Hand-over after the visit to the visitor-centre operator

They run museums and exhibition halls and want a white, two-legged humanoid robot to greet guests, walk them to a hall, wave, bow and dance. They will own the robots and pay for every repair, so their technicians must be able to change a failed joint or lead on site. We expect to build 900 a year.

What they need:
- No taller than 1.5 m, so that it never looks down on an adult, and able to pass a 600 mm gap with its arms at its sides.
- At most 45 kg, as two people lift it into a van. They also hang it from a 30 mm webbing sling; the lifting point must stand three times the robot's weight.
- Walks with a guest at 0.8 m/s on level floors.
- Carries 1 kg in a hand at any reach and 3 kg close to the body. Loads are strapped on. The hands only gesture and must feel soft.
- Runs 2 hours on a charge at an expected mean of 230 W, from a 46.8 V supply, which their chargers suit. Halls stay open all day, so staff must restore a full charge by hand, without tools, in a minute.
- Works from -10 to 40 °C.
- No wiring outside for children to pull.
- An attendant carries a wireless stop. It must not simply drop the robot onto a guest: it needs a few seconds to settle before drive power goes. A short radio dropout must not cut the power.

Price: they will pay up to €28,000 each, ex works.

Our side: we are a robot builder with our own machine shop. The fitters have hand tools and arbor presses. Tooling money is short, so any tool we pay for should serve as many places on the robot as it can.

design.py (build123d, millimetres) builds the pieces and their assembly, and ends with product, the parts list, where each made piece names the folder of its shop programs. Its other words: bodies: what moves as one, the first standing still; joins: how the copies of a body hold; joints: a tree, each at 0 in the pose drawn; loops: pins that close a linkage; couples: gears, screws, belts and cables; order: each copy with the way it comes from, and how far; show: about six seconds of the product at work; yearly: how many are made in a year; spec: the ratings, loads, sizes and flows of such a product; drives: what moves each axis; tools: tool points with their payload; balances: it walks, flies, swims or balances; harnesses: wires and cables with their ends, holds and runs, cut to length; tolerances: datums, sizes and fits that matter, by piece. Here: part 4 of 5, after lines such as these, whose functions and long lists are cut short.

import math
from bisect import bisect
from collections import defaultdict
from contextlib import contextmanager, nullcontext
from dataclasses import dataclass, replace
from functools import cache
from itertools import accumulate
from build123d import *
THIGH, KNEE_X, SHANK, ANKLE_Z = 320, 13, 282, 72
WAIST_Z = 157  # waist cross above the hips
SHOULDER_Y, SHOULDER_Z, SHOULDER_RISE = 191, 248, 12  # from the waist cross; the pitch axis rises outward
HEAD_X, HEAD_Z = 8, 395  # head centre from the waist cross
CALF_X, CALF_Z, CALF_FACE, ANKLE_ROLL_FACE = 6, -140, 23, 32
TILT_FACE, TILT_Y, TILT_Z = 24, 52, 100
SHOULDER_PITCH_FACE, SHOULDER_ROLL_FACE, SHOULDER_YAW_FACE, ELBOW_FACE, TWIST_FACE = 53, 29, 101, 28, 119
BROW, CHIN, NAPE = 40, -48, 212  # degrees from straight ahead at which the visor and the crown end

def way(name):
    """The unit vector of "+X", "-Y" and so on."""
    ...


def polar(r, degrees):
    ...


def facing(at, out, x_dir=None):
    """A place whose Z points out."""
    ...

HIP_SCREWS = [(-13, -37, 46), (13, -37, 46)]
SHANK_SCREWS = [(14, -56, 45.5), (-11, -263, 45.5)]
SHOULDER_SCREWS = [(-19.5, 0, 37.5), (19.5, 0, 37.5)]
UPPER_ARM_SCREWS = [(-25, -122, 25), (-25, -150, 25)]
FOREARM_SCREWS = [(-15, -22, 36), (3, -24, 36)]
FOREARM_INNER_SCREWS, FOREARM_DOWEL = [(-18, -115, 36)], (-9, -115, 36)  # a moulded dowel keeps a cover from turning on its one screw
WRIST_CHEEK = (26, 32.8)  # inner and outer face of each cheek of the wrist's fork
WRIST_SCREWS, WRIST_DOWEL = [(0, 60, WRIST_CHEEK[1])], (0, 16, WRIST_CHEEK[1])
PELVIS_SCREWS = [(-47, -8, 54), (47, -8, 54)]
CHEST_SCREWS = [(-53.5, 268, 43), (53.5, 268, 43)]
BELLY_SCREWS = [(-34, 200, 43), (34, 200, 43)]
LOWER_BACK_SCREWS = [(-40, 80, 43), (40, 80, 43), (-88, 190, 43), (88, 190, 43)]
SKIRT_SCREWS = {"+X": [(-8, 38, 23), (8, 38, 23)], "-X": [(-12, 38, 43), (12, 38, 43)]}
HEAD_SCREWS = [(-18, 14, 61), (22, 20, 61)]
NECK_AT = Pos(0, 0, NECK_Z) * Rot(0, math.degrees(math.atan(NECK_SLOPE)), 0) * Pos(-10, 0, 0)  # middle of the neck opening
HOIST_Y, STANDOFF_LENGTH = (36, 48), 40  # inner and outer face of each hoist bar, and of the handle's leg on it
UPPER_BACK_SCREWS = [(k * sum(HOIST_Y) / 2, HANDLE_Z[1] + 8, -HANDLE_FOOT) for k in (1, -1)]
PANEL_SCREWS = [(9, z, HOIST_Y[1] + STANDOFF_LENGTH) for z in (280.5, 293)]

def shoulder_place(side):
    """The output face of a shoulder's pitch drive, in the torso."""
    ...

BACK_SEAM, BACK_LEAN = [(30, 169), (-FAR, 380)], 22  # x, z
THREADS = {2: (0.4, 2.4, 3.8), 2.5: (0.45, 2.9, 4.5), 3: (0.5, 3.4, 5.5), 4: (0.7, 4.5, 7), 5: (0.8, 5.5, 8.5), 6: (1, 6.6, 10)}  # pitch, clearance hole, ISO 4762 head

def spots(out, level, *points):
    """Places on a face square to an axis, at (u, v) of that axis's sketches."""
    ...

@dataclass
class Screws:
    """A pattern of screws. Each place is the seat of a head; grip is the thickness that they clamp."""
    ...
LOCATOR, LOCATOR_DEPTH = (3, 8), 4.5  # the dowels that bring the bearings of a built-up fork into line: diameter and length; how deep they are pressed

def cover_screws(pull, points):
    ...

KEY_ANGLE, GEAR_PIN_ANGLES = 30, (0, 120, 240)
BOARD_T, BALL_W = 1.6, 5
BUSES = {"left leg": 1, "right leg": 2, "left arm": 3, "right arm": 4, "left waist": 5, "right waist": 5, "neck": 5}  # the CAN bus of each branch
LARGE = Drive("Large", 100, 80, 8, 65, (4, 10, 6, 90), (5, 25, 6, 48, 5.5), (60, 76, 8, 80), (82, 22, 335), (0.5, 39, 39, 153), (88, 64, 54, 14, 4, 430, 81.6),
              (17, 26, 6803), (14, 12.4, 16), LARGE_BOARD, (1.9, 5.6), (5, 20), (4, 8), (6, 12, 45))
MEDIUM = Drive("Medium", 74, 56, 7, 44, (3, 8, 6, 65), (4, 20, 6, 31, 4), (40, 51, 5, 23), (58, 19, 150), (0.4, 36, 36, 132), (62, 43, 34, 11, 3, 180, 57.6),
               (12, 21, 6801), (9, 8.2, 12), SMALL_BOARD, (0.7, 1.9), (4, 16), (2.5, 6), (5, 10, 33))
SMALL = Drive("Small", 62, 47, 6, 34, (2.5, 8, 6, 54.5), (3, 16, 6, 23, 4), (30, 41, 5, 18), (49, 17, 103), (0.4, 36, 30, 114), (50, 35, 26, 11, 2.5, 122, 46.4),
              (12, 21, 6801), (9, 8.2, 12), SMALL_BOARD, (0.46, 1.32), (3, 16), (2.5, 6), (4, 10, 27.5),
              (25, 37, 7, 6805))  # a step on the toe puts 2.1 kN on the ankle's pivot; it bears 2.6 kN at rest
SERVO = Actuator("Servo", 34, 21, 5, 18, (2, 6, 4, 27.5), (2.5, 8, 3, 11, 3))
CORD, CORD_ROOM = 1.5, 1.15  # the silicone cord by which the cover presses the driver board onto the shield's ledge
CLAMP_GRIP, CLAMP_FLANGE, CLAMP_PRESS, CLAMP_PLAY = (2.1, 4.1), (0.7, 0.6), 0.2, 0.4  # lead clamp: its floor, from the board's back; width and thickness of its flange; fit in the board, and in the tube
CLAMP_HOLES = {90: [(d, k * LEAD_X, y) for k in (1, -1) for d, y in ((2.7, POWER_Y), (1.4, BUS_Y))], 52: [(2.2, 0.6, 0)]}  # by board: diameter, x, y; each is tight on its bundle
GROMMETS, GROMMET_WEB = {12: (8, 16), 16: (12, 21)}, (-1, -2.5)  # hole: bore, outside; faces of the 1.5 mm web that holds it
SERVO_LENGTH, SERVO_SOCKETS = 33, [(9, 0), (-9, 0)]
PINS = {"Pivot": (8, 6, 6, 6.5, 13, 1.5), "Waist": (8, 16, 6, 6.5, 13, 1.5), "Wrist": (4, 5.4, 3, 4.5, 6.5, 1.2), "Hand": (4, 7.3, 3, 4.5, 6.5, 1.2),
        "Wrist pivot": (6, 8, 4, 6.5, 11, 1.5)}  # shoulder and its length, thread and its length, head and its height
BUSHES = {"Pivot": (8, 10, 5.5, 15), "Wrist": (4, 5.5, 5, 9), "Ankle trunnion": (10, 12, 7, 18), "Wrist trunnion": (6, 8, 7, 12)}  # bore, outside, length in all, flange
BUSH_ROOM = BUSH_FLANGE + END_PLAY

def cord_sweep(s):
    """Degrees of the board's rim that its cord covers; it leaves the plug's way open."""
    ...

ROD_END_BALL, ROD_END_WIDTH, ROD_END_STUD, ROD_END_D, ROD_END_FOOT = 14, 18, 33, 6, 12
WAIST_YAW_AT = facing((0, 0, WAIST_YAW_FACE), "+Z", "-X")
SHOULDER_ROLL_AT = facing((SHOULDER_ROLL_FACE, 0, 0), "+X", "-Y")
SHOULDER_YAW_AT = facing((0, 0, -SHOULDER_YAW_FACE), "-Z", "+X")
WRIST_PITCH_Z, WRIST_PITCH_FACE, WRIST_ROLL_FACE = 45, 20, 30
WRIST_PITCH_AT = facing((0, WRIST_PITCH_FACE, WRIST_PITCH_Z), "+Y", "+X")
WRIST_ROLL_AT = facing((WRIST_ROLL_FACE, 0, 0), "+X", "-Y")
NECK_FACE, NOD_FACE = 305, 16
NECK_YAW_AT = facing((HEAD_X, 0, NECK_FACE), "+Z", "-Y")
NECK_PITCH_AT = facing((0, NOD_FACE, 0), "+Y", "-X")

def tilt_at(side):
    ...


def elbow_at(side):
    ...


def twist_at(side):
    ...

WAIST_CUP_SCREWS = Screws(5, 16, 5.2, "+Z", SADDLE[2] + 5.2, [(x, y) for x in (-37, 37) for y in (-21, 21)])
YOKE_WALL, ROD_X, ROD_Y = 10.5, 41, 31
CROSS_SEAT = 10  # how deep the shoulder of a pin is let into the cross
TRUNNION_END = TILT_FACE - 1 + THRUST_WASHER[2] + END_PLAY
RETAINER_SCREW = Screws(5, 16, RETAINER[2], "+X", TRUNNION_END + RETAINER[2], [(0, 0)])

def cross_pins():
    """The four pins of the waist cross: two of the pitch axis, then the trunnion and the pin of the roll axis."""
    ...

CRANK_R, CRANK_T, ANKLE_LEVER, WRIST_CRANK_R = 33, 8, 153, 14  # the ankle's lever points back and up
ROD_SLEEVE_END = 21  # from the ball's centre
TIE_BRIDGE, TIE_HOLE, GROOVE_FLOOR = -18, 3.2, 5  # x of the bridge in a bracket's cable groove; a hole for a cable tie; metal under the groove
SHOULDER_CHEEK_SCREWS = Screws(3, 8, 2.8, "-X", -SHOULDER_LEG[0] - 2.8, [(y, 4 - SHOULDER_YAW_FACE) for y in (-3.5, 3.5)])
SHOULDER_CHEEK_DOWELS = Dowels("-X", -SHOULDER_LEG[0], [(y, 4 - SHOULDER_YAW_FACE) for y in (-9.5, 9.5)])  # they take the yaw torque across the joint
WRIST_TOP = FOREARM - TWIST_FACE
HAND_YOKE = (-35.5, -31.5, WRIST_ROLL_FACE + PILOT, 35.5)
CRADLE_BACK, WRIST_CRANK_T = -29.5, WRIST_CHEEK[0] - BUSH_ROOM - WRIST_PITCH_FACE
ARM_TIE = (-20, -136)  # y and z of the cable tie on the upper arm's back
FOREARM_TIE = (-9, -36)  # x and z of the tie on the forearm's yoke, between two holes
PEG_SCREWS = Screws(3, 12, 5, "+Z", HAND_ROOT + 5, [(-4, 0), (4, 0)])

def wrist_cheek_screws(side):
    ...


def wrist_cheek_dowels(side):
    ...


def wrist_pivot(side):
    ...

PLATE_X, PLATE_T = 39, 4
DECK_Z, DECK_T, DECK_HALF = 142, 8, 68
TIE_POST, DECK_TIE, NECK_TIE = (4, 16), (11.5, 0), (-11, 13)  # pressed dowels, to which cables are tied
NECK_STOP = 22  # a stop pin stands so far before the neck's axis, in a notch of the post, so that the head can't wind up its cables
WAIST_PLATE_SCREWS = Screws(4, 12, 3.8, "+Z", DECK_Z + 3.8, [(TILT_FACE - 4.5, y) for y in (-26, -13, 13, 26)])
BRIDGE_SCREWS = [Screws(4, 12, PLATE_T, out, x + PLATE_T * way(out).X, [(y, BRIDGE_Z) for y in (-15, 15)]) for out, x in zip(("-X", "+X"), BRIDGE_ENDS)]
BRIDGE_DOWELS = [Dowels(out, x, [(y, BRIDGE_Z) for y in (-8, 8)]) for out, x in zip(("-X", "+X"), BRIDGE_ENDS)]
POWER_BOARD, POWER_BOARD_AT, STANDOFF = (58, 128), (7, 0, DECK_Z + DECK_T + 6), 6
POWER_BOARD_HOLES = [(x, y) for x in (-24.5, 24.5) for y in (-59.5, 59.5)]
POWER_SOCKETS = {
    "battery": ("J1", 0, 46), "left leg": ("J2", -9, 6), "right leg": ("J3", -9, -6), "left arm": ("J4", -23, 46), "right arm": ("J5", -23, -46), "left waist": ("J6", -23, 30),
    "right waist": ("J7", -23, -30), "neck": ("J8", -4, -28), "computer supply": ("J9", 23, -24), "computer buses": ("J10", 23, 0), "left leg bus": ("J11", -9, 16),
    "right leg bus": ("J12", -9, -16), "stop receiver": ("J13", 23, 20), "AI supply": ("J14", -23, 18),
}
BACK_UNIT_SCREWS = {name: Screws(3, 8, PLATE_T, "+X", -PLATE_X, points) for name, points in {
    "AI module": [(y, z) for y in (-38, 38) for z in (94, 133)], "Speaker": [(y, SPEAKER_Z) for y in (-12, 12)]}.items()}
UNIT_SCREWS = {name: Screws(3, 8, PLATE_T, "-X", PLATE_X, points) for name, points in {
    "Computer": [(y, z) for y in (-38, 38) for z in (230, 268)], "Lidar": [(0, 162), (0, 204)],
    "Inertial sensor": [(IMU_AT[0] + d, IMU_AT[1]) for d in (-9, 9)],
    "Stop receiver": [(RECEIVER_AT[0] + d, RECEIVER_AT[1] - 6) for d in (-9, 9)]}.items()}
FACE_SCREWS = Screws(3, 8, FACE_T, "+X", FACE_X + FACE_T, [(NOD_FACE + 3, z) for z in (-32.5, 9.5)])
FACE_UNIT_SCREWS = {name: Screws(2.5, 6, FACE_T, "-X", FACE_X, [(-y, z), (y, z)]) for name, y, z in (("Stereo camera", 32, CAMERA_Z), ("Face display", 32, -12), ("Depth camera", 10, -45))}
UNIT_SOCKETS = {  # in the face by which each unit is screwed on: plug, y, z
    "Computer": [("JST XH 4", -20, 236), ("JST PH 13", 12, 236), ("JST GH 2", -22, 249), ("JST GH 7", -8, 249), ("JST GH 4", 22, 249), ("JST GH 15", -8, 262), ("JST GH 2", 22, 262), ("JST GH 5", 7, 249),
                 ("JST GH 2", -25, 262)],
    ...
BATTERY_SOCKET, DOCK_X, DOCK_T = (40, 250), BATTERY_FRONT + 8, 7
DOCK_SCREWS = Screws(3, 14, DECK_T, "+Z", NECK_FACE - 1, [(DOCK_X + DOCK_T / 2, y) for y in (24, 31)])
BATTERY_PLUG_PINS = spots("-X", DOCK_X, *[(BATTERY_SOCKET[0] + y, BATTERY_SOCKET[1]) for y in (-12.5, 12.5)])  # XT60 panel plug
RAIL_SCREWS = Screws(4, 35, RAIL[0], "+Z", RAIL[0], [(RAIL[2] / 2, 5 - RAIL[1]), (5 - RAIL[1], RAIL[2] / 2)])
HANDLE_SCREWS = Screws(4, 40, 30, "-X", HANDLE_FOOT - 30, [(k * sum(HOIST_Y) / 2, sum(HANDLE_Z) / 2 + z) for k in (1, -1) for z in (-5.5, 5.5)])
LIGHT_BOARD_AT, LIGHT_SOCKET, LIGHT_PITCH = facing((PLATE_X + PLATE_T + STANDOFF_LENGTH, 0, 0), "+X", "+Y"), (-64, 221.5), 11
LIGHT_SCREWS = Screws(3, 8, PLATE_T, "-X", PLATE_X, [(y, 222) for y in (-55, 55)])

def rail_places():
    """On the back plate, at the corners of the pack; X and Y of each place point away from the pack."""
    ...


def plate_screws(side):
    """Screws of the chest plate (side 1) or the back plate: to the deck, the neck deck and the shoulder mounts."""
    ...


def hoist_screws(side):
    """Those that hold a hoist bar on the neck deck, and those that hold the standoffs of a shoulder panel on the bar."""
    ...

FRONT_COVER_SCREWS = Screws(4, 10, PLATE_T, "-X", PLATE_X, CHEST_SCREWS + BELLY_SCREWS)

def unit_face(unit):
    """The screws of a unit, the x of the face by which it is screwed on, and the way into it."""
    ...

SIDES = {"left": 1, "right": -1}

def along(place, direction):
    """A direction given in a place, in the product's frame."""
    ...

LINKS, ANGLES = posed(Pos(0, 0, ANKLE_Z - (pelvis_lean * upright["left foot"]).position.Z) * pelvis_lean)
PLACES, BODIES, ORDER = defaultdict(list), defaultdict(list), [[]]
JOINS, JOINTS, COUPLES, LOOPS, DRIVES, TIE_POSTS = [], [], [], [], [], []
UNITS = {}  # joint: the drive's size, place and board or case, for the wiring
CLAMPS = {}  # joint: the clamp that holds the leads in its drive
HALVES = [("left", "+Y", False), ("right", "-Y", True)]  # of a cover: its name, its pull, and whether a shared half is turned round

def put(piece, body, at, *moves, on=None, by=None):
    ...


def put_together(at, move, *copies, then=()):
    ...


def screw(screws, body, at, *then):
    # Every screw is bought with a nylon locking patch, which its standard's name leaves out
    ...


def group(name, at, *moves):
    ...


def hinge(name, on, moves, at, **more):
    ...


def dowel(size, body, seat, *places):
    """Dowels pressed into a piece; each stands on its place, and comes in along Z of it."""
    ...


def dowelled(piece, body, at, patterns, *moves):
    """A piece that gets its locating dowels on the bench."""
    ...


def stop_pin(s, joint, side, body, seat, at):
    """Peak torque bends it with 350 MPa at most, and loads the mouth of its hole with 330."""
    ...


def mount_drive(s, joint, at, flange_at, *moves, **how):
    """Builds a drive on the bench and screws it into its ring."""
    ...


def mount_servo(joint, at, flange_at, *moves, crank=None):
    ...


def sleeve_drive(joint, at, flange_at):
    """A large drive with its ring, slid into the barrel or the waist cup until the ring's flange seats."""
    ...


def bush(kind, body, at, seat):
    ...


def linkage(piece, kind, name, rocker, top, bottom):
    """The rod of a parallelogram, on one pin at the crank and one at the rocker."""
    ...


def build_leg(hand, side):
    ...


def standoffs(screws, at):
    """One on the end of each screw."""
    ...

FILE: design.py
def build_torso():
    waist, cross, at = LINKS["waist"], LINKS["waist cross"], LINKS["torso"]
    sleeve_drive("waist yaw", LINKS["pelvis"] * WAIST_YAW_AT, waist * WAIST_YAW_AT)
    pins = [cross * pin for pin in cross_pins()]
    with group("waist yoke", waist, ("+Z", 20)):
        yoke = put("Waist yoke", "waist", waist)
        for pin in pins[:2]:
            bush("Pivot", "waist", pin, yoke)
    screw(LARGE.output_screws(), "waist", waist * WAIST_YAW_AT)
    put("Waist cross", "waist cross", cross, ("+Z", 25))
    for pin in pins[:2]:
        put("Waist shoulder screw", "waist cross", pin * Pos(0, 0, -CROSS_SEAT), ("+Z", 30))
    cranks = {hand: at * facing((TILT_FACE, side * TILT_Y, TILT_Z), "+X", "-Y" if side > 0 else "+Y") for hand, side in SIDES.items()}
    with group("waist plate", at, ("+X", 11), ("+Z", 60)):
        bush("Ankle trunnion", "torso", pins[2], put("Waist plate", "torso", at))
        for hand, joint, other in (("left", "waist pitch", "waist roll"), ("right", "waist roll", "waist pitch")):
            crank = f"{hand} waist crank"
            # Both motors work both axes, and the controller caps the pair at 48 N m; each is listed under one axis
            mount_drive(MEDIUM, joint, at * tilt_at(SIDES[hand]), cranks[hand], ("-Z", 20), crank=("torso", crank), rated=24, peak=48, **{"with": other})
            put("Waist crank", crank, cranks[hand], ("+Z", 10))
            screw(MEDIUM.output_screws(), crank, cranks[hand])
        dowelled("Waist bridge", "torso", at, BRIDGE_DOWELS, ("-X", 10))
        screw(BRIDGE_SCREWS[1], "torso", at)
        TIE_POSTS.extend(dowel(TIE_POST, "torso", put("Deck", "torso", at, ("+Z", 15)), at * Pos(*DECK_TIE, DECK_Z - 10)))
        screw(WAIST_PLATE_SCREWS, "torso", at)
    put("Waist thrust washer", "waist cross", cross * facing((TRUNNION_END, 0, 0), "-X"), ("-Z", 8))
    put("Waist retaining washer", "waist cross", cross * facing((TRUNNION_END, 0, 0), "+X"), ("+Z", 8))
    screw(RETAINER_SCREW, "waist cross", cross)
    with group("back plate", at, ("-X", 10)):
        bush("Pivot", "torso", pins[3], put("Back plate", "torso", at))
        for place in rail_places():
            put("Battery rail", "torso", at * place, ("+Z", 10))
            screw(RAIL_SCREWS, "torso", at * place)
        for unit, screws in BACK_UNIT_SCREWS.items():
            put(unit, "torso", at, ("-X", 40))
            screw(screws, "torso", at)
    screw(BRIDGE_SCREWS[0], "torso", at)
    screw(plate_screws(-1)[0], "torso", at)
    put("Waist shoulder screw", "waist cross", pins[3] * Pos(0, 0, -CROSS_SEAT), ("+Z", 30))
    for hand, side in SIDES.items():
        crank, rod = f"{hand} waist crank", f"{hand} waist rod"
        top, bottom = cranks[hand] * Pos(CRANK_R, 0, CRANK_T + ROD_END_WIDTH / 2), waist * facing((ROD_X, side * ROD_Y, WAIST_Z), "+X")
        with group(rod, top, ("+Z", 20)):
            put("Tilt rod", rod, Plane(top.position, z_dir=bottom.position - top.position).location * Pos(0, 0, ROD_SLEEVE_END))
            for ball, body, far in ((top, crank, bottom), (bottom, "waist", top)):
                eye = Plane(ball.position, x_dir=far.position - ball.position, z_dir=along(ball, (0, 0, 1))).location
                put("Lock nut", rod, eye * facing((ROD_SLEEVE_END, 0, 0), "-X"), ("+Z", 5))
                put_together(eye, ("-X", 20), ("Rod end body", rod, eye), ("Rod end ball", body, eye))
        for ball, body in ((top, crank), (bottom, "waist")):
            put("Button screw M6x25", body, ball * Pos(0, 0, ROD_END_WIDTH / 2), ("+Z", 30))
        hinge(rod, crank, rod, top, type="ball")
        LOOPS.append({"between": [rod, "waist"], "at": bottom.position, "axis": along(bottom, (0, 0, 1)), "type": "ball"})
    board_at = at * Pos(*POWER_BOARD_AT)
    put_together(at, ("+Z", 10), *[("Board spacer", "torso", board_at * Pos(x, y, -STANDOFF)) for x, y in POWER_BOARD_HOLES])
    put("Power board", "torso", board_at, ("+Z", 160))
    screw(Screws(3, 14, BOARD_T + STANDOFF, "+Z", BOARD_T, POWER_BOARD_HOLES), "torso", board_at)
    for hand, side in SIDES.items():
        place = at * shoulder_place(side)
        with group(f"{hand} shoulder mount", at, ("+X", 90)):
            stop_pin(MEDIUM, "shoulder pitch", side, "torso", put("Shoulder mount", "torso", place), place)
            mount_drive(MEDIUM, f"{hand} shoulder pitch", place, shoulder_drum(hand) * facing((0, -SHOULDER_PITCH_FACE, 0), "+Y", "+Z"), ("-Z", 60))
    screw(plate_screws(-1)[2], "torso", at)
    with group("neck deck", at, ("+Z", 75)):
        deck = put("Neck deck", "torso", at)
        TIE_POSTS.extend(dowel(TIE_POST, "torso", deck, *[at * Pos(NECK_TIE[0], k * NECK_TIE[1], NECK_FACE - 1 - TIE_POST[1]) for k in (1, -1)]))
        put("Large stop pin", "torso", at * Pos(HEAD_X + NECK_STOP, 0, NECK_FACE - 1 - DECK_T), ("+Z", LARGE.stop[1] + 2), on=deck, by="press")
        mount_servo("neck yaw", at * NECK_YAW_AT, at * NECK_YAW_AT, ("-Z", 20))
        put("Battery dock", "torso", at, ("-Z", 20))
        screw(DOCK_SCREWS, "torso", at)
        put("Battery plug", "torso", at, ("-X", 20))
        put_together(at, ("-X", 15), *[("Wrist shoulder screw", "torso", at * pin) for pin in BATTERY_PLUG_PINS])
        for hand, out, right in HALVES:
            to_deck, to_standoffs = hoist_screws(SIDES[hand])
            with group(f"{hand} hoist bar", at, (out, 20)):
                put("Hoist bar", "torso", at * Pos(0, -sum(HOIST_Y) * right, 0) * Rot(0, BACK_LEAN, 0))
                standoffs(to_standoffs, at)
            screw(to_deck, "torso", at)
    screw(plate_screws(-1)[1], "torso", at)
    with group("chest plate", at, ("+X", 20)):
        put("Chest plate", "torso", at)
        for unit, screws in UNIT_SCREWS.items():
            put(unit, "torso", at, ("+X", 60))
            screw(screws, "torso", at)
        standoffs(LIGHT_SCREWS, at)
        put("Light board", "torso", at * LIGHT_BOARD_AT, ("+Z", 20))
        screw(Screws(3, 6, BOARD_T, "+Z", BOARD_T, LIGHT_SCREWS.points, "ISO7380"), "torso", at * LIGHT_BOARD_AT)
    for screws in plate_screws(1):
        screw(screws, "torso", at)


def shoulder_drum(hand):
    return LINKS[f"{hand} shoulder drum"] * Rot(SHOULDER_RISE if hand == "left" else 180 - SHOULDER_RISE, 0, 0)


def build_arm(hand, side):
    drum, shoulder, upper, forearm, wrist, cradle, palm = (f"{hand} {link}" for link in ("shoulder drum", "shoulder", "upper arm", "forearm", "wrist", "wrist cradle", "hand"))
    crank, at, out = f"{hand} wrist crank", shoulder_drum(hand), "+Y" if side > 0 else "-Y"
    handed = Rot(0, 0, (side - 1) * KEY_ANGLE)  # brings a flange's dowel to the hole of a mirrored link
    put("Shoulder bracket", drum, at, ("+Y", 20))
    screw(MEDIUM.output_screws(), drum, at * facing((0, -SHOULDER_PITCH_FACE, 0), "+Y", "+Z"))
    flange = LINKS[shoulder] * SHOULDER_ROLL_AT * Rot(0, 0, 30)
    mount_drive(MEDIUM, f"{hand} shoulder roll", at * SHOULDER_ROLL_AT, flange, ("-Z", 70), pivot=True)
    with group(f"{hand} shoulder fork", LINKS[shoulder], ("+X", 80)):
        yoke = put("Shoulder yoke", shoulder, LINKS[shoulder])
        stop_pin(SMALL, "shoulder yaw", side, shoulder, yoke, LINKS[shoulder] * SHOULDER_YAW_AT)
        dowel(LOCATOR, shoulder, yoke, *SHOULDER_CHEEK_DOWELS.places(LINKS[shoulder]))
        mount_drive(SMALL, f"{hand} shoulder yaw", LINKS[shoulder] * SHOULDER_YAW_AT, LINKS[upper] * SHOULDER_YAW_AT * handed, ("-Z", 9), ("-X", 70))
    screw(MEDIUM.output_screws(), shoulder, flange)
    put("Shoulder cheek", shoulder, LINKS[shoulder], ("-X", 20))
    screw(SHOULDER_CHEEK_SCREWS, shoulder, LINKS[shoulder])
    put(f"Upper arm frame {hand}", upper, LINKS[upper], ("-Z", 10))
    screw(SMALL.output_screws(4), upper, LINKS[upper] * SHOULDER_YAW_AT)
    flange = LINKS[forearm] * facing((0, side * ELBOW_FACE, 0), out, "+X") * handed
    mount_drive(SMALL, f"{hand} elbow", LINKS[upper] * elbow_at(side), flange, ("-Z", 9), ("-X", 70))
    twist_flange = LINKS[wrist] * facing((0, 0, WRIST_TOP), "-Z", "+X")
    crank_at = LINKS[wrist] * facing((0, WRIST_PITCH_FACE, WRIST_PITCH_Z), "+Y", "-X")
    with group(forearm, LINKS[forearm], (out, 80)):
        stop_pin(SMALL, "forearm twist", side, forearm, put(f"Forearm yoke {hand}", forearm, LINKS[forearm]), LINKS[forearm] * twist_at(side))
        mount_drive(SMALL, f"{hand} forearm twist", LINKS[forearm] * twist_at(side), twist_flange, ("-Z", 9), ("-X", 75))
        dowelled("Wrist mount", wrist, LINKS[wrist], [wrist_cheek_dowels(1), wrist_cheek_dowels(-1)], ("-Z", 10))
        screw(SMALL.output_screws(), wrist, twist_flange)
        mount_servo(f"{hand} wrist pitch", LINKS[wrist] * WRIST_PITCH_AT, crank_at * Rot(0, 0, 60), ("-Z", 50), crank=(wrist, crank))
        put("Wrist crank", crank, crank_at, ("+Z", 10))
        screw(SERVO.output_screws(), crank, crank_at * Rot(0, 0, 60))
        for k, turn in enumerate((Rot(0, 0, 180), Location())):
            with group(f"{hand} wrist cheek {k + 1}", LINKS[wrist] * turn, ("+Y", 15)):
                bush("Wrist trunnion", wrist, LINKS[wrist] * turn * wrist_pivot(1), put("Wrist cheek", wrist, LINKS[wrist] * turn))
            screw(wrist_cheek_screws(1), wrist, LINKS[wrist] * turn)
            if k == 0:
                build_hand(hand, cradle, palm)
        for k in (1, -1):
            put("Wrist pivot shoulder screw", cradle, LINKS[cradle] * wrist_pivot(k), ("+Z", 20))
        linkage("Wrist rod", "Wrist", wrist, cradle, crank_at * Pos(WRIST_CRANK_R, 0, WRIST_CRANK_T), LINKS[cradle] * facing((-WRIST_CRANK_R, WRIST_CHEEK[0] - BUSH_ROOM, 0), "+Y"))
        for _, _, back in HALVES:
            cover("Wrist cover", wrist, "+Y", WRIST_SCREWS, turned_round=back, travel=35)
    screw(SMALL.output_screws(), forearm, flange)


def build_hand(hand, cradle, palm):
    pin = LINKS[cradle] * facing((CRADLE_BACK, 0, 0), "-X")
    with group(cradle, LINKS[cradle], ("+Y", 6), ("-Z", 40)):
        put("Wrist cradle", cradle, LINKS[cradle])
        mount_servo(f"{hand} wrist roll", LINKS[cradle] * WRIST_ROLL_AT, LINKS[palm] * WRIST_ROLL_AT, ("-Z", 9), ("+Y", 40))
        with group(palm, LINKS[palm], ("-Z", 40)):
            yoke = put("Hand yoke", palm, LINKS[palm])
            bush("Wrist", palm, LINKS[palm] * facing((HAND_YOKE[0] - BUSH_ROOM, 0, 0), "+X"), yoke)
            peg = put("Hand peg", palm, LINKS[palm], ("-Z", 10))
            screw(PEG_SCREWS, palm, LINKS[palm])
            put(f"Hand {hand}", palm, LINKS[palm], ("-Z", 40), on=peg, by="glue")
        screw(SERVO.output_screws(), palm, LINKS[palm] * WRIST_ROLL_AT)
        put("Hand shoulder screw", cradle, pin, ("+Z", 15))


def build_head():
    at = LINKS["head"]
    put("Neck post", "neck", LINKS["neck"], ("+Z", 10))
    screw(SERVO.output_screws(4), "neck", LINKS["torso"] * NECK_YAW_AT)
    mount_servo("neck pitch", LINKS["neck"] * NECK_PITCH_AT, at * NECK_PITCH_AT, ("-Z", 40))
    with group("head frame", at, ("+Y", 90)):
        frame = put("Head frame", "head", at)
        for place in spots("+Y", 0, *HEAD_SCREWS):
            put("Head post", "head", at * place, ("-Z", 50), on=frame, by="glue")
        put("Face plate", "head", at, ("+X", 10))
        screw(FACE_SCREWS, "head", at)
        for unit, screws in FACE_UNIT_SCREWS.items():
            put(unit, "head", at, ("+X", 40))
            screw(screws, "head", at)
    screw(SERVO.output_screws(), "head", at * NECK_PITCH_AT)
    sides = [cover(f"Head side {hand}", "head", pull, HEAD_SCREWS, f"Ear pad {hand}", first=[(pull, 0.5), ("+Z", 22)], travel=25) for hand, pull, _ in HALVES]
    band = put("Visor", "head", at, ("+X", 50)), put("Head crown", "head", at * Rot(0, 90 - (BROW + NAPE) / 2, 0), ("+Z", 90))
    JOINS.extend([piece, side, "glue"] for piece in band for side in sides)  # peel-off tape, renewed when the head is opened


def cover(piece, body, pull, screws, *pads, turned_round=False, first=(), travel=65, then=()):
    at = LINKS[body] * Rot(0, 0, 180 if turned_round else 0)
    shell = put(piece, body, at, *first, (pull, travel), *then)
    screw(cover_screws(pull, screws), body, at, *([(pull, 28), *then] if then else []))
    for pad in pads:
        put(pad, body, at, (pull, 15), on=shell, by="glue")  # peel-off tape, as the cover's screws lie under it
    return shell


def fit_covers():
    for hand, side in SIDES.items():
        out, inward = ("+Y", "-Y")[::side]
        for half, pull, back in HALVES:
            cover(f"Shank cover {half} half", f"{hand} shank", pull, SHANK_SCREWS, f"Knee pad {half}", f"Ankle pad {half}")
            cover("Hip cover", f"{hand} hip", "+X", HIP_SCREWS, "Hip pad", turned_round=back)
            cover("Shoulder cover", f"{hand} shoulder", "+X", SHOULDER_SCREWS, "Shoulder cap", "Shoulder ring", turned_round=back, travel=45)
            cover(f"Upper arm cover {half} half", f"{hand} upper arm", pull, UPPER_ARM_SCREWS, travel=45, then=[("-X", 200)])
        cover(f"Forearm outer cover {hand}", f"{hand} forearm", out, FOREARM_SCREWS, f"Elbow pad {hand}", travel=40)
        cover(f"Forearm inner cover {hand}", f"{hand} forearm", inward, FOREARM_INNER_SCREWS, travel=40)
    at = LINKS["torso"]
    neck, leaned = at * NECK_AT, at * Rot(0, BACK_LEAN, 0)
    for end, pull in (("front", "+X"), ("back", "-X")):
        cover("Pelvis cover", "pelvis", "+X", PELVIS_SCREWS, turned_round=end == "back")
        cover(f"Waist skirt {end}", "torso", pull, SKIRT_SCREWS[pull])
    for piece, points in (("Chest cover", CHEST_SCREWS), ("Belly cover", BELLY_SCREWS)):
        with group(piece.lower(), at, ("+X", 105)):
            shell = put(piece, "torso", at)
            for place in spots("-X", PLATE_X + PLATE_T, *points):
                put("Insert", "torso", at * place, ("+Z", 10), on=shell, by="press")  # heat-set, and drawn at the root of its knurl
            if piece == "Chest cover":
                for hand, inward in (("left", "-Y"), ("right", "+Y")):
                    put(f"Shoulder panel {hand}", "torso", at, (inward, 1), ("-X", 100), on=shell, by="glue")
                put("Neck shroud", "torso", neck, ("+Z", 10), on=shell, by="glue")
    screw(FRONT_COVER_SCREWS, "torso", at)
    for _, out, _ in HALVES:
        screw(cover_screws(out, PANEL_SCREWS), "torso", at, (out, 20), ("+Z", 150))
    put("Light strip", "torso", at, ("+X", 15), on="Chest cover-1", by="glue")
    with group("back cover", at, ("-X", 110)):
        back = put("Lower back cover", "torso", at)
        for piece in ("Upper back cover", "Collar"):
            back = put(piece, "torso", leaned, ("+X", 130), on=back, by="glue")
        put("Neck shroud", "torso", neck * Rot(0, 0, 180), ("+Z", 10), on=back, by="glue")
    screw(cover_screws("-X", LOWER_BACK_SCREWS), "torso", at)
    screw(cover_screws("-X", UPPER_BACK_SCREWS), "torso", leaned)
    put("Handle", "torso", leaned, ("-X", 40))
    screw(HANDLE_SCREWS, "torso", leaned)
    put("Battery", "torso", at, ("-X", 85), on="Back plate-1", by="snap")


put("Pelvis frame", "pelvis", LINKS["pelvis"])
put("Waist cup", "pelvis", LINKS["pelvis"], ("+Z", 10))
screw(WAIST_CUP_SCREWS, "pelvis", LINKS["pelvis"])
for hand, side in reversed(SIDES.items()):
    build_leg(hand, side)
build_torso()
for hand, side in SIDES.items():
    build_arm(hand, side)
build_head()
fit_covers()


# ================================================================ wiring
# Battery, 46.8 V: it slides onto a floating XT60i plug, whose third contact reports charge, heat and faults to the computer. A 30 A fuse on the power board,
#   then a MOSFET switch that starts softly. The computer's watchdog holds GO, and the radio stop receiver's relay passes that on as RUN. When RUN drops, at the remote
#   stop button or because the radio link fails, the computer sees it and crouches with damped drives; 5 s later the switch opens, whatever the computer does.
#   A shorter dropout never opens it. The button on the battery cuts everything at once.
# +48V, switched, by slow fuses that pass twice their rating for seconds: each leg 15 A (700 W; the left with the waist's yaw) on XT30, in AWG16 to the hip and on in
#   two AWG20 to a pole; each arm and each waist tilt drive 6.3 A on latching Nano-Fit, in AWG20 and past the shoulder in AWG22; neck 1.5 A. The knee's board has
#   6.3 A for the ankle, the forearm's 2 A for the wrist. Each fused outlet is of another series than its board's inlet (Nano-Fit after XT30, JST PH after Nano-Fit),
#   so that no lead fits ahead of its fuse.
#   Hip and knee at rated torque and half speed draw 13 A. The controller keeps each branch to its fuse in the mean, and to twice that for a second.
# Ahead of the switch: the AI module (25 W), and +12V, 5 A, of which 4 A are used: stop receiver, and computer, which feeds lidar and light board (12 V), cameras,
#   display and inertial sensor (5 V), speaker and its own fan.
# Each motor is soldered to its own driver board, whose two Hall sensors read the ring magnets of rotor and output; there are no brakes.
# Power and CAN run from drive to drive: into the outer socket J2, and on from the inner socket J1 through the hollow shaft; the waist's yaw is fed the other way round.
#   Large drives have a twisted CAN pair of its own, on J4 and J3; on the others it is one diagonal of a star quad. What crosses a joint is fine-stranded, in PTFE.
#   A lead is held on both sides of its joint: by the clamp in the driver board, so that its bend into the plug never moves, and by a tie on the driven link, which is
#   closed at mid-range. Between the two its wires lie loose. Over the stretch on the axis alone they twist by at most 2890 degrees a metre (shoulder pitch; AWG22
#   bears 2990) and 2340 (hip pitch; AWG20 bears 2550).
#   The longest bus has about 1.6 m; each has 120 ohm in the computer and at its far end: on the ankle's board, or switched on in the wrist's roll or the neck's pitch servo.
HARNESSES = []
LINK = [("+48V", "red"), ("GND", "black"), ("CANH", "yellow"), ("CANL", "green")]
CUT_LENGTHS = {
    "To left hip roll": [24, 78, 26],
    "Bus to left hip roll": [31, 79, 31],
    "To left hip yaw": [24, 128, 23],
    "Bus to left hip yaw": [31, 128, 28],
    "To left knee": [24, 142, 98],
    "Bus to left knee": [31, 145, 101],
    "To left ankle pitch": [27, 115, 123],
    "To left ankle roll": [10, 108, 114],
    "To left shoulder roll": [10, 67, 20],
    "To left shoulder yaw": [10, 89, 21],
    "To left elbow": [10, 96, 51],
    "To left forearm twist": [10, 87, 38],
    "To left wrist pitch": [15, 73, 30],
    "To left wrist roll": [80],
    "To left shoulder pitch": [86],
    "To right hip roll": [24, 78, 26],
    "Bus to right hip roll": [31, 79, 31],
    "To right hip yaw": [24, 128, 23],
    "Bus to right hip yaw": [31, 128, 28],
    "To right knee": [24, 142, 98],
    "Bus to right knee": [31, 145, 101],
    "To right ankle pitch": [27, 115, 123],
    "To right ankle roll": [10, 108, 114],
    "To right shoulder roll": [10, 67, 20],
    "To right shoulder yaw": [10, 89, 21],
    "To right elbow": [10, 96, 51],
    "To right forearm twist": [10, 87, 38],
    "To right wrist pitch": [15, 73, 30],
    "To right wrist roll": [80],
    "To right shoulder pitch": [86],
    "To waist yaw": [78, 240, 20],
    "Bus to waist yaw": [66, 246, 27],
    "To left hip pitch": [79],
    "Bus to left hip pitch": [100],
    "To right hip pitch": [78, 240, 110],
    "Bus to right hip pitch": [66, 246, 105],
    "To waist pitch": [105],
    "To waist roll": [105],
    "To neck yaw": [105],
    "To neck pitch": [54, 119],
    "Battery lead": [88],
    "Battery data": [55],
    "Computer supply": [77],
    "Computer buses": [80],
    "Stop loop": [35],
    "AI supply": [108],
    "AI link": [141, 63],
    "To lidar": [89],
    "To speaker": [146, 90],
    "To light board": [100],
    "To inertial sensor": [102],
    "Head": [80, 197, 40, 77, 103],
}


def points(at, *places):
    return [(at * Pos(*place)).position for place in places]


def plug(copy, kind, at):
    """A socket in a bought unit: Z of the place points out of it, Y along its pins."""
    return {"on": copy, "by": kind, "at": at.position, "out": along(at, (0, 0, 1)), "row": along(at, (0, 1, 0))}


def drive_socket(joint, number):
    s, at, copy, _ = UNITS[joint]
    if s is SERVO:
        return plug(copy, "JST PH 4", at * facing((*SERVO_SOCKETS[number % 2], -SERVO_LENGTH), "-Z", "+X")) | {"keyed": "numbered sleeve"}
    early = {"after": CLAMPS[joint]} if number % 2 or joint == "waist yaw" else {}  # these plugs go in on the bench, before the back cover
    threaded = {"fitted_in_place": True} if number % 2 or joint == "right hip pitch" else {}  # these go on after the lead has been threaded through its clamp
    return {"board": copy, "ref": f"J{number}", "keyed": "numbered sleeve", **early, **threaded}


def board_socket(name):
    return {"board": "Power board-1", "ref": POWER_SOCKETS[name][0], "keyed": "numbered sleeve"}


def unit_socket(unit, number=0):
    kind, y, z = UNIT_SOCKETS[unit][number]
    _, x, inward = unit_face(unit)
    return plug(f"{unit}-1", kind, LINKS["head" if unit in FACE_UNIT_SCREWS else "torso"] * facing((x, y, z), "-X" if inward > 0 else "+X", "+Z")) | {"keyed": "numbered sleeve"}


def tie(copy, at, place, direction):
    return {"tie": copy, "at": points(at, place)[0], "along": along(at, way(direction))}


def clamp(joint, hole=0):
    s, at, _, _ = UNITS[joint]
    _, x, y = CLAMP_HOLES[s.board[0]][hole]
    return {"by": CLAMPS[joint], "at": points(at, (x, y, s.board_front - BOARD_T + sum(CLAMP_GRIP) / 2))[0], "along": along(at, way("+Z")), "after": CLAMPS[joint]}


def on_body(piece, body):
    return next(copy for copy in BODIES[body] if copy.rsplit("-", 1)[0] == piece)


def harness(name, after, ends, runs, wires=(), cables=(), wrung=False):
    """Runs list ends by name, holds and points; each stretch between two ends or holds gets its cut length. If the first run is wrung, its wires lie loose."""
    holds, lengths, laid_runs = [], iter(CUT_LENGTHS.get(name, ())), []
    for run in runs:
        holds += [item for item in run if isinstance(item, dict) and item not in holds]
        laid_runs.append([])
        for item in run:
            laid_runs[-1].append(f"hold {holds.index(item) + 1}" if isinstance(item, dict) else item)
            if not isinstance(item, Vector) and item is not run[-1]:
                laid_runs[-1].append(next(lengths, 0))
    twisted = any(amps < 0.1 for *_, amps in wires)  # signal wires
    HARNESSES.append({"name": name, "after": after, "ends": ends, "holds": {f"hold {k}": hold for k, hold in enumerate(holds, 1)},
                      "runs": [{"via": run, "cover": "twisted"} if twisted and k >= wrung else run for k, run in enumerate(laid_runs)], "wires": list(wires), "cables": list(cables)})


def feed(joint, source, route, gauge, amps, after=None, sockets=(1, 2), bus_route=None, abreast=1):
    """Power, with so many wires abreast to a pole, and a CAN pair to a drive, from the drive before it or from a branch of the power board."""
    mounted = {"after": f"@{joint} drive"} if joint.endswith(("hip roll", "hip yaw", "shoulder roll", "waist pitch", "waist roll")) else {}  # these leads are laid at another step
    bus, branch = BUSES.get(source), {"knee": "ankle", "forearm twist": "wrist"}.get(source.split(" ", 1)[-1])
    nets = ["+48V", "GND", f"CAN{bus}_H>CANH", f"CAN{bus}_L>CANL"] if bus else [net for net, _ in LINK]
    if bus or branch:
        nets[0] = "+48V_" + (branch or source).upper().replace(" ", "_") + ">+48V"
    pins, wrung = (2, 1, 1, 2) if bus_route else (1, 2, 3, 4), source in CLAMPS and sockets[0] == 1
    wires = [[net, f"a.{pin}", f"b.{pin}", f"AWG{gauge if k < 2 else 26} {LINK[k][1]} PTFE flex", amps / abreast if k < 2 else 0.05] for k, (net, pin) in enumerate(zip(nets, pins))]
    ends = {"a": board_socket(source) if bus else drive_socket(source, sockets[0]), "b": drive_socket(joint, sockets[1]) | mounted}
    after = after or (UNITS[joint][2] if UNITS[joint][0] is SERVO else f"@{joint} drive")

    def runs(items):
        if not wrung:
            return [["a", *items, "b"]]
        k = next(k for k, item in enumerate(items) if isinstance(item, dict) and "tie" in item)
        return [["a", *items[:k + 1]], [*items[k:], "b"]]

    harness(f"To {joint}", after, ends, runs(route), wires[:2] * abreast if bus_route else wires, wrung=wrung)
    if bus_route:
        ends = {"a": board_socket(f"{source} bus") if bus else drive_socket(source, sockets[0] + 2), "b": drive_socket(joint, sockets[1] + 2) | mounted}
        harness(f"Bus to {joint}", after, ends, runs(bus_route), wires[2:], wrung=wrung)


def bore(joint, hole=0):
    """From a hole of a drive's clamp along its shaft."""
    s, at, _, _ = UNITS[joint]
    _, x, y = CLAMP_HOLES[s.board[0]][hole]
    x *= joint == "waist yaw"  # only there do the leads of two limbs lie side by side
    return [clamp(joint, hole), *points(at, *[(x, y, z) for z in (s.stack_front - s.motor[3] / 2, s.gear_back, s.gear_front, -1)])]


def cores(nets, first=1):
    colours = ("red", "black", "white", "green", "orange", "blue")
    return [[net, str(first + k), str(k + 1), "grey" if net == "SCREEN" else colours[k % 6], 0.5 if net[0] == "+" or net == "GND" else 0.05] for k, net in enumerate(nets)]


def signal_wires(nets):
    return [[net, f"a.{a}", f"b.{b}", f"AWG28 {colour} silicone", amps] for net, a, b, colour, amps in cores(nets)]


def data_cable(kind, d, nets, first=1, to="b"):
    """Twisted pairs in a screen, whose drain wire has the last pin."""
    return {"kind": f"{len(nets) + 1}x0.05 screened twisted-pair {kind} flex cable", "d": d, "from": "a", "to": to, "cores": cores([*nets, "SCREEN"], first)}

def wire_leg(hand, side):
    hip, thigh, shank, ankle = (LINKS[f"{hand} {link}"] for link in ("hip", "thigh", "shank", "ankle"))
    drum = LINKS[f"{hand} hip drum"] * Rot(0 if side > 0 else 180, 0, 0)
    bracket, plate = on_body("Hip bracket", f"{hand} hip drum"), on_body("Shank flange plate", f"{hand} shank")

    def to_roll(y):
        return [*bore(f"{hand} hip pitch", y < 0), *points(drum, (-3, -57, -y)), tie(bracket, drum, (TIE_BRIDGE, -53.7, -0.8 * y), "-X"), *points(drum, (-27, -50, -1.5 * y))]

    def to_yaw(y):
        return [*bore(f"{hand} hip roll", y < 0), *points(hip, (45, -y, -3), (50, -y, -14), (50, -y, -38)), tie(on_body("Hip yoke", f"{hand} hip"), hip, (52, -y - math.copysign(5, y), -62), "-Z")]

    def to_knee(y):
        return [*bore(f"{hand} hip yaw", y < 0), *points(thigh, (0, -y, -152)), tie(on_body("Thigh frame", f"{hand} thigh"), thigh, (y - 14, 23.5, y - 215), "-Z"), *points(thigh, (KNEE_X + 2 * y, -27, -266))]

    for joint, source, route, amps, after in (("hip roll", "hip pitch", to_roll, 12, bracket), ("hip yaw", "hip roll", to_yaw, 12, f"@{hand} hip fork"), ("knee", "hip yaw", to_knee, 12, None)):
        feed(f"{hand} {joint}", f"{hand} {source}", route(1.5), 20, amps, after, bus_route=route(-2.5), abreast=2)
    for joint, source, gauge, amps, route in [
        ("ankle pitch", "knee", 20, 6, [*points(shank, (0, 45, -2), (-1, 50, -14)), tie(plate, shank, (-4, 47.2, -50), "-Z"), *points(shank, (-3, 46, -70), (2, 31, -84), (6, 0, -86), (3, -20, -87), (-3, -29, -97))]),
        ("ankle roll", "ankle pitch", 22, 3, [*points(shank, (CALF_X - 1, 43, -143), (0, 49, -160)), tie(plate, shank, (-6, 47.2, -180), "-Z"), *points(shank, (-8, 46, -206), (-7, 30, -214), (0, 8, -214)),
                                              *points(ankle, (19, 0, 44))]),
    ]:
        feed(f"{hand} {joint}", f"{hand} {source}", bore(f"{hand} {source}") + route, gauge, amps, f"@{hand} flange plate")


def wire_arm(hand, side):
    shoulder, upper, forearm, wrist, cradle = (LINKS[f"{hand} {link}"] for link in ("shoulder", "upper arm", "forearm", "wrist", "wrist cradle"))
    drum, bracket = shoulder_drum(hand), on_body("Shoulder bracket", f"{hand} shoulder drum")
    chain = [
        ("shoulder roll", 22, 5, [*points(drum, (-3, -50, 0)), tie(bracket, drum, (TIE_BRIDGE, -46.1, 0), "-X"), *points(drum, (-25, -42, 0))]),
        ("shoulder yaw", 22, 4, [*points(shoulder, (37, 0, -2), (40, 0, -11)), tie(on_body("Shoulder yoke", f"{hand} shoulder"), shoulder, (39.3, 0, -35.5), "-Z"), *points(shoulder, (39, 0, -46))]),
        ("elbow", 22, 4, [*points(upper, (-2, 0, -114)), tie(f"Upper arm frame {hand}-1", upper, (-19.7, side * ARM_TIE[0], ARM_TIE[1]), "-Z"), *points(upper, (5, -side * 20, -155))]),
        ("forearm twist", 22, 3, [*points(forearm, (-1, side * 35, -2), (-3, side * 38, -11), (-6, side * 38, -25)), tie(f"Forearm yoke {hand}-1", forearm, (FOREARM_TIE[0], side * 37.6, FOREARM_TIE[1]), "-Z"),
                                  *points(forearm, (-13, side * 38, -58))]),
        ("wrist pitch", 24, 1.5, [tie(UNITS[f"{hand} wrist pitch"][2], wrist, (10.5, -10, WRIST_PITCH_Z + 15), "-Y"), *points(wrist, (10, -23, 54))]),
    ]
    for source, (joint, gauge, amps, route) in zip(["shoulder pitch", *(link[0] for link in chain)], chain):
        feed(f"{hand} {joint}", f"{hand} {source}", bore(f"{hand} {source}") + route, gauge, amps, {"shoulder roll": bracket, "shoulder yaw": f"@{hand} shoulder fork", "forearm twist": f"@{hand} forearm"}.get(joint))
    feed(f"{hand} wrist roll", f"{hand} wrist pitch", points(wrist, (-9, -21, 41), (-8, -16, 27)) + points(cradle, (-12, 2, 14), (-13, 9, 3)), 24, 0.8, f"@{hand} wrist cradle")
    route = points(LINKS["torso"], (-15, side * 50, 186), (-9, side * 66, 184), (-2, side * 83, 174), (0, side * 95, 180))
    feed(f"{hand} shoulder pitch", f"{hand} arm", route, 20, 6, f"@{hand} shoulder mount")


def wire_torso():
    at, pelvis, head = LINKS["torso"], LINKS["pelvis"], LINKS["head"]
    deck_post, left_post, right_post = TIE_POSTS

    def down(side, bus=False):
        """Over the board's rear edge, past a tie, and through the waist."""
        over = [(-4, side * 14, 174), (-12, side * 9, 172), (-12, side * 9, 160), (-3, side * 8, 150)] if bus else [(-4, side * 6, 186), (-13, side * 4, 185), (-14, side * 4, 160), (-4, side * 3, 149)]
        x, y = polar(TIE_POST[0] / 2 + (1.2 if bus else 2.4), side * (85 if bus else 145))
        held = tie(deck_post, at, (DECK_TIE[0] + x, y, DECK_Z - (5 if bus else 7.6)), "-Z") | {"after": "@waist plate"}  # while the back is still open
        return [*points(at, *over), held, *points(at, (side * 2, 3 * side * bus, 40), (side * 2.5, 3 * side * bus, 0)),
                *bore("waist yaw", 1 + side + bus)[::-1]]

    def tape(x, y):
        return {"by": "tape", "on": "Deck-1", "at": points(at, (x, y, DECK_Z + DECK_T / 2))[0], "along": along(at, way("-Z"))}

    def to_hip(side, z):
        return points(pelvis, (-40, side * 2, 20), (-46, side * 3, 9 + z), (-44, side * 9, 1 + z))

    feed("waist yaw", "left leg", down(1), 16, 15, "Power board-1", (1, 1), down(1, True))
    left = [points(pelvis, (-43, y, 58), (-41, y, 40)) + to_hip(1, z) for y, z in ((-3, 4), (7, -7))]
    feed("left hip pitch", "waist yaw", left[0], 16, 15, "@waist yaw drive", (2, 2), left[1])
    right = [down(-1, bus) + points(pelvis, (-3, y, 56), (-18, y - 2, 32)) + to_hip(-1, z) for bus, y, z in ((False, -1, -4), (True, 3, 7))]
    feed("right hip pitch", "right leg", right[0], 16, 15, "Power board-1", bus_route=right[1])
    for hand, joint in (("left", "waist pitch"), ("right", "waist roll")):
        k = SIDES[hand]
        feed(joint, f"{hand} waist", points(at, (-17, k * 26, 186), (-22, k * 12, 183), (-22, k * 9, 158), (-22, k * 9, 138), (-28, k * 14, 122)), 20, 4, "Power board-1")
    feed("neck yaw", "neck", points(at, (3, -26, 195), (HEAD_X, -10, 250)), 24, 1, "@neck deck")
    feed("neck pitch", "neck yaw", [*points(at, (4, 9, 261), (-12, 9, 263)), tie(left_post, at, (NECK_TIE[0] - 3.6, NECK_TIE[1], 291), "+Z"), *points(LINKS["neck"], (-22, 0, -65), (-12, -24, -25), (-9, -26, -5))], 24, 0.5)
    (y, z), x = BATTERY_SOCKET, DOCK_X + DOCK_T + 1
    dock = plug("Battery-1", "XT60", at * facing((x, y, z), "+X", "-Z")) | {"drawn": "Battery plug-1", "after": "Battery-1"}
    harness("Battery lead", "@neck deck", {"a": board_socket("battery"), "b": dock},
            [["a", *points(at, (9, 46, 215), (11, 42, 240)), "b"]], [["GND", "a.1", "b.1", "AWG12 black silicone", 30], ["BAT", "a.2", "b.2", "AWG12 red silicone", 30]])
    harness("Battery data", "@chest plate", {"a": unit_socket("Computer", 6), "b": plug("Battery plug-1", "solder", at * facing((x, y, z + 3.4), "+X", "-Z")) | {"pitch": 2, "after": "Battery plug-1"}},
            [["a", *points(at, (15, 30, 262)), "b"]], signal_wires(["BATTERY_DATA", "GND"]))
    harness("Computer supply", "@chest plate", {"a": board_socket("computer supply"), "b": unit_socket("Computer", 0)}, [["a", *points(at, (27, -22, 200), (28, -20, 230)), "b"]],
            [[net, f"a.{k}", f"b.{k}", f"AWG22 {'black' if net == 'GND' else 'red'} silicone", 2] for k, net in enumerate(("+12V", "+12V", "GND", "GND"), 1)])
    harness("Computer buses", "@chest plate", {"a": board_socket("computer buses"), "b": unit_socket("Computer", 1)}, [["a", *points(at, (24, 4, 200), (26, 10, 230)), "b"]],
            signal_wires([f"CAN{k}_{line}" for k in range(1, 6) for line in "HL"] + ["GO", "GND", "RUN"]))
    harness("Stop loop", "@chest plate", {"a": board_socket("stop receiver"), "b": unit_socket("Stop receiver")}, [["a", *points(at, (28, 26, 180)), "b"]], signal_wires(["+12V", "GND", "GO", "RUN"]))
    supply, link = (unit_socket("AI module", k) | {"after": "AI module-1"} for k in (0, 1))
    harness("AI supply", "Power board-1", {"a": board_socket("AI supply"), "b": supply}, [["a", *points(at, (-18, 12, 176), (-19, -3, 170), (-19, -4, 140), (-24, -5, 103)), "b"]],
            [["+48V_AI", "a.1", "b.1", "AWG24 red silicone", 0.7], ["GND", "a.2", "b.2", "AWG24 black silicone", 0.7]])
    pairs = ["TX_P", "TX_N", "RX_P", "RX_N"]
    harness("AI link", "@chest plate", {"a": unit_socket("Computer", 7), "b": link}, [["a", *points(at, (10, 5, 245), (-18, 2, 205)), tape(-24.4, 2), *points(at, (-19, 4, 112)), "b"]],
            cables=[data_cable("Ethernet", 2.8, pairs)])
    harness("To lidar", "Lidar-1", {"a": unit_socket("Computer", 3), "b": unit_socket("Lidar")}, [["a", *points(at, (18, -8, 240), (18, -6, 200)), "b"]], cables=[data_cable("Ethernet", 3.2, ["+12V", "GND", *pairs])])
    harness("To speaker", "@chest plate", {"a": unit_socket("Computer", 8), "b": unit_socket("Speaker") | {"after": "Speaker-1"}},
            [["a", *points(at, (20, -25, 254), (0, -12, 228), (-19, -3, 200)), tape(-25.1, -1.2), *points(at, (-26, 0, 120), (-24, 0.5, 96), (-26, 0, 76)), "b"]], signal_wires(["SPEAKER_P", "SPEAKER_N"]))
    harness("To light board", "Light board-1", {"a": unit_socket("Computer", 2), "b": {"board": "Light board-1", "ref": "J1", "keyed": "numbered sleeve"}},
            [["a", *points(at, (31, -30, 246), (30, -55, 236), (41, -67, 226), (60, -65, 222)), "b"]], signal_wires(["+12V_LIGHT", "GND"]))
    harness("To inertial sensor", "Inertial sensor-1", {"a": unit_socket("Computer", 4), "b": unit_socket("Inertial sensor")},
            [["a", *points(at, (32, 30, 244), (31, 60, 182)), "b"]], signal_wires(["+5V", "GND", "IMU_TX", "IMU_RX"]))
    post = tie("Head post-2", head, (HEAD_SCREWS[1][0], -34, HEAD_SCREWS[1][1] + 7.8), "+Y")
    trunk = ["a", *points(at, (22, -11, 260), (0, -17, 260), (-15, -15, 275)), tie(right_post, at, (NECK_TIE[0] - 5.8, -NECK_TIE[1], 291), "+Z"),
             *points(head, (-28, -8, -55), (-34, -20, -5), (-24, -38, 25), (-2, -49, 30), (16, -46, 29)), post]
    ways = {"Stereo camera": points(head, (26, -15, 28)), "Face display": points(head, (26, -16, 31), (31, -4, 18), (30, 0, -4)),
            "Depth camera": points(head, (26, -22, 28), (33, -16, 16), (34, -14, -15), (31, -7, -38))}
    harness("Head", "@head frame", {"a": unit_socket("Computer", 5), **{unit: unit_socket(unit) for unit in ways}}, [trunk, *([post, *route, unit] for unit, route in ways.items())],
            cables=[data_cable("USB", 2.4, ["+5V", "GND", f"USB{k + 1}_N", f"USB{k + 1}_P"], 5 * k + 1, unit) for k, unit in enumerate(ways)])


for hand, side in SIDES.items():
    wire_leg(hand, side)
    wire_arm(hand, side)
wire_torso()

# ================================================================ parts list
WHITE, BLACK, GLOSS = ("PC-ABS", "white plastic"), ("PC-ABS", "#262626 plastic"), ("PC", "#08080c smoked translucent plastic")
SOFT_WHITE, SOFT_GREY, SOFT_BLACK = ("TPU", "white plastic"), ("TPU", "#a4aaa8 plastic"), ("TPU", "#141414 plastic")
YELLOW_FOAM, WHITE_FOAM, RUBBER = ("foam", "#f7c81e plastic"), ("foam", "white plastic"), ("rubber", "black rubber")
FRAME, CASING, BRIGHT, STEEL = ("aluminium 7075-T6", "black anodised"), ("aluminium 6061-T6", "black anodised"), ("aluminium 7075-T6", "aluminium"), ("stainless steel 303", "stainless steel")
BOARD = ("FR4", "green")


def made(folder, material, finish):
    return {"folder": folder, "material": material, "finish": finish}


def unit(name, material, finish, grams, threads=None):
    return {"bought": name, "material": material, "finish": finish, "grams": round(grams, 1), **({"threads": threads} if threads else {})}


def thread(d, start, end, male=False):
    return {"male": male, "d": d, "pitch": THREADS[d][0], "from": list(start), "to": list(end)}


def threads_for(screws, start, end):
    """Tapped holes of a bought unit, from start to end below the screws' heads."""
    return [thread(screws.d, (place * Pos(0, 0, -start)).position, (place * Pos(0, 0, -end)).position) for place in screws.places()]


def roller_ring(s, share):
    return unit("crossed roller bearing {} x {} x {}, slim".format(*s.rollers), "bearing steel", "ground steel", share * s.rollers[3])


def gear_part(s, share, tapped_for=None):
    holes_in = tapped_for and threads_for(tapped_for, s.output[4] - s.gear_front, s.output[1] + 0.5)
    return unit(f"two-stage planetary reducer {s.gears[0]} x {s.gears[1]}, ratio {s.ratio:g}, keyed rim, sun cut on its hollow input shaft", "case-hardened steel", "steel", share * s.gears[2], holes_in)


def motor_part(s, share, material, finish):
    return unit(f"frameless torque motor {s.motor[0]} x {s.motor[3]}, 48 V, {s.torque[0]} N m, peak {s.torque[1]} N m", material, finish, share * s.motor[5])


def magnet(outside, bore):
    return unit(f"encoder ring magnet {outside} x {bore} x 2, magnetised across", "neodymium", "nickel", 0.012 * (outside ** 2 - bore ** 2))


def shoulder_screw(kind, grams):
    d, length, size, reach, *_ = PINS[kind]
    return unit(f"low-head shoulder screw {d} x {length}, M{size}, with locking patch", "alloy steel", "steel", grams, [thread(size, (0, 0, 0), (0, 0, -reach), True)])


def plain_bush(kind, grams):
    return unit("flanged composite bush {} x {} x {}, flange {}".format(*BUSHES[kind]), "mild steel strip with sintered bronze and PTFE lining", "tin-plated steel", grams)


def grommet(hole, grams):
    return unit(f"rubber grommet for a {hole} mm hole, {hole} x {GROMMETS[hole][0]}, 1.5 mm panel", *RUBBER, grams) | {"flexible": True}


def board_cord(s):
    length = round(math.radians(cord_sweep(s)) * (s.board[0] - CORD) / 2)
    return unit(f"silicone rubber cord {CORD} mm, 50 Shore A, cut to {length} mm", "silicone rubber", "black rubber", 0.0021 * length)


def hardened_pin(d, length):
    return unit(f"hardened dowel pin {d} m6 x {length}, steel, ISO 8734", "hardened steel, 60 HRC", "ground steel", 0.0062 * d * d * length)


def electronics(name, finish, grams, screws):
    return unit(name, "aluminium", finish, grams, threads_for(screws, screws.grip, screws.grip + 6))


SERVO_NAME = "servo actuator 34 x 33, 48 V, 2 N m, peak 4.8 N m, with gearbox, encoder, CAN driver and switched terminator"
ROD_END_NAME = "rod end M6, male, high misalignment, with conical spacers, bore 6, 5.5 kN"
PIECES = {
    "Hip cover": made("hip_cover", *WHITE),
    "Hip pad": made("hip_pad", *SOFT_WHITE),
    "Thigh cover left half": made("thigh_cover_left_half", *WHITE),
    "Thigh cover right half": made("thigh_cover_right_half", *WHITE),
    "Vent grille": made("vent_grille", *BLACK),
    "Shank cover left half": made("shank_cover_left_half", *WHITE),
    "Shank cover right half": made("shank_cover_right_half", *WHITE),
    "Knee pad left": made("knee_pad_left", *SOFT_GREY),
    "Knee pad right": made("knee_pad_right", *SOFT_GREY),
    "Ankle pad left": made("ankle_pad_left", *SOFT_GREY),
    "Ankle pad right": made("ankle_pad_right", *SOFT_GREY),
    "Shoulder cover": made("shoulder_cover", *WHITE),
    "Shoulder ring": made("shoulder_ring", *SOFT_BLACK),
    "Shoulder cap": made("shoulder_cap", *SOFT_WHITE),
    "Upper arm cover left half": made("upper_arm_cover_left_half", *WHITE),
    "Upper arm cover right half": made("upper_arm_cover_right_half", *WHITE),
    "Forearm outer cover left": made("forearm_outer_cover_left", *WHITE),
    "Forearm outer cover right": made("forearm_outer_cover_right", *WHITE),
    "Forearm inner cover left": made("forearm_inner_cover_left", *WHITE),
    "Forearm inner cover right": made("forearm_inner_cover_right", *WHITE),
    "Elbow pad left": made("elbow_pad_left", *SOFT_WHITE),
    "Elbow pad right": made("elbow_pad_right", *SOFT_WHITE),
    "Wrist cover": made("wrist_cover", *WHITE),
    "Pelvis cover": made("pelvis_cover", *BLACK),
    "Chest cover": made("chest_cover", *WHITE),
    "Belly cover": made("belly_cover", *WHITE),
    "Light strip": made("light_strip", "PC", "#c8cef4 plastic"),
    "Shoulder panel left": made("shoulder_panel_left", *BLACK),
    "Shoulder panel right": made("shoulder_panel_right", *BLACK),
    "Lower back cover": made("lower_back_cover", *WHITE),
    "Upper back cover": made("upper_back_cover", *BLACK),
    "Collar": made("collar", *WHITE),
    "Neck shroud": made("neck_shroud", *BLACK),
    "Head crown": made("head_crown", *BLACK),
    "Visor": made("visor", *GLOSS),
    "Head side left": made("head_side_left", *BLACK),
    "Head side right": made("head_side_right", *BLACK),
    "Ear pad left": made("ear_pad_left", *SOFT_BLACK),
    "Ear pad right": made("ear_pad_right", *SOFT_BLACK),
    "Toe cap": made("toe_cap", *YELLOW_FOAM),
    "Heel cap": made("heel_cap", *YELLOW_FOAM),
    "Sole": made("sole", *RUBBER),
    "Waist skirt front": made("waist_skirt_front", *BLACK),
    "Waist skirt back": made("waist_skirt_back", *BLACK),
    "Hand left": made("hand_left", *WHITE_FOAM),
    "Hand right": made("hand_right", *WHITE_FOAM),
    "Large drive housing": made("large_drive_housing", *CASING),
    "Large output flange": made("large_output_flange", *FRAME),
    "Large rotor hub": made("large_rotor_hub", *BRIGHT),
    "Large bearing shield": made("large_bearing_shield", *CASING),
    "Large back cover": made("large_back_cover", *CASING),
    "Large pivot cover": made("large_pivot_cover", *FRAME),
    "Large output bearing outer ring": roller_ring(LARGE, 0.55),
    "Large output bearing inner ring": roller_ring(LARGE, 0.45),
    "Large ring gear": gear_part(LARGE, 0.4),
    "Large planet carrier": gear_part(LARGE, 0.555, LARGE.output_screws()),
    "Large sun gear": gear_part(LARGE, 0.045),
    "Large motor stator": motor_part(LARGE, 0.75, "laminated steel and copper", "copper"),
    "Large motor rotor": motor_part(LARGE, 0.25, "steel ring with neodymium magnets", "nickel"),
    "Medium drive housing": made("medium_drive_housing", *CASING),
    "Medium output flange": made("medium_output_flange", *FRAME),
    "Medium rotor hub": made("medium_rotor_hub", *BRIGHT),
    "Medium bearing shield": made("medium_bearing_shield", *CASING),
    "Medium back cover": made("medium_back_cover", *CASING),
    "Medium pivot cover": made("medium_pivot_cover", *FRAME),
    "Medium output bearing outer ring": roller_ring(MEDIUM, 0.55),
    "Medium output bearing inner ring": roller_ring(MEDIUM, 0.45),
    "Medium ring gear": gear_part(MEDIUM, 0.42),
    "Medium planet carrier": gear_part(MEDIUM, 0.52, MEDIUM.output_screws()),
    "Medium sun gear": gear_part(MEDIUM, 0.06),
    "Medium motor stator": motor_part(MEDIUM, 0.75, "laminated steel and copper", "copper"),
    "Medium motor rotor": motor_part(MEDIUM, 0.25, "steel ring with neodymium magnets", "nickel"),
    "Small drive housing": made("small_drive_housing", *CASING),
    "Small output flange": made("small_output_flange", *FRAME),
    "Small rotor hub": made("small_rotor_hub", *BRIGHT),
    "Small bearing shield": made("small_bearing_shield", *CASING),
    "Small back cover": made("small_back_cover", *CASING),
    "Small pivot cover": made("small_pivot_cover", *FRAME),
    "Small output bearing outer ring": roller_ring(SMALL, 0.55),
    "Small output bearing inner ring": roller_ring(SMALL, 0.45),
    "Small ring gear": gear_part(SMALL, 0.41),
    "Small planet carrier": gear_part(SMALL, 0.51, SMALL.output_screws()),
    "Small sun gear": gear_part(SMALL, 0.08),
    "Small motor stator": motor_part(SMALL, 0.75, "laminated steel and copper", "copper"),
    "Small motor rotor": motor_part(SMALL, 0.25, "steel ring with neodymium magnets", "nickel"),
    "Large driver board": made("large_driver_board", *BOARD),
    "Large rotor encoder magnet": magnet(21, 17),
    "Large output encoder magnet": magnet(17, 14),
    "Small driver board": made("small_driver_board", *BOARD),
    "Small rotor encoder magnet": magnet(16, 12),
    "Small output encoder magnet": magnet(12, 9),
    "Knee driver board": made("knee_driver_board", *BOARD),
    "Forearm driver board": made("forearm_driver_board", *BOARD),
    "Ankle driver board": made("ankle_driver_board", *BOARD),
    "Large grommet": grommet(16, 1.38),
    "Small grommet": grommet(12, 0.9),
    "Large lead clamp": made("large_lead_clamp", *SOFT_BLACK),
    "Large board cord": board_cord(LARGE),
    "Small lead clamp": made("small_lead_clamp", *SOFT_BLACK),
    "Small board cord": board_cord(SMALL),
    "Bearing 6801 outer ring": {"bought": "BEARING 6801"},
    "Bearing 6801 inner ring": {"bought": "BEARING 6801"},
    "Bearing 6803 outer ring": {"bought": "BEARING 6803"},
    "Bearing 6803 inner ring": {"bought": "BEARING 6803"},
    "Bearing 6805 outer ring": {"bought": "BEARING 6805"},
    "Bearing 6805 inner ring": {"bought": "BEARING 6805"},
    "Drive ring": made("drive_ring", *FRAME),
    "Waist cup": made("waist_cup", *CASING),
    "Pelvis frame": made("pelvis_frame", *FRAME),
    "Waist yoke": made("waist_yoke", *FRAME),
    "Waist cross": made("waist_cross", *FRAME),
    "Waist crank": made("waist_crank", *FRAME),
    "Ankle crank": made("ankle_crank", *FRAME),
    "Hip bracket": made("hip_bracket", *FRAME),
    "Shoulder bracket": made("shoulder_bracket", *FRAME),
    "Hip yoke": made("hip_yoke", *FRAME),
    "Hip cheek": made("hip_cheek", *FRAME),
    "Shoulder yoke": made("shoulder_yoke", *FRAME),
    "Shoulder cheek": made("shoulder_cheek", *FRAME),
    "Thigh frame": made("thigh_frame", *FRAME),
    "Shank flange plate": made("shank_flange_plate", *FRAME),
    "Shank pivot plate": made("shank_pivot_plate", *FRAME),
    "Calf mount": made("calf_mount", *FRAME),
    "Ankle cradle": made("ankle_cradle", *FRAME),
    "Heel post": made("heel_post", *FRAME),
    "Toe post": made("toe_post", *FRAME),
    "Foot plate": made("foot_plate", *FRAME),
    "Upper arm frame left": made("upper_arm_frame_left", *FRAME),
    "Upper arm frame right": made("upper_arm_frame_right", *FRAME),
    "Forearm yoke left": made("forearm_yoke_left", *FRAME),
    "Forearm yoke right": made("forearm_yoke_right", *FRAME),
    "Wrist mount": made("wrist_mount", *FRAME),
    "Wrist cheek": made("wrist_cheek", *FRAME),
    "Wrist crank": made("wrist_crank", *FRAME),
    "Wrist cradle": made("wrist_cradle", *FRAME),
    "Hand yoke": made("hand_yoke", *FRAME),
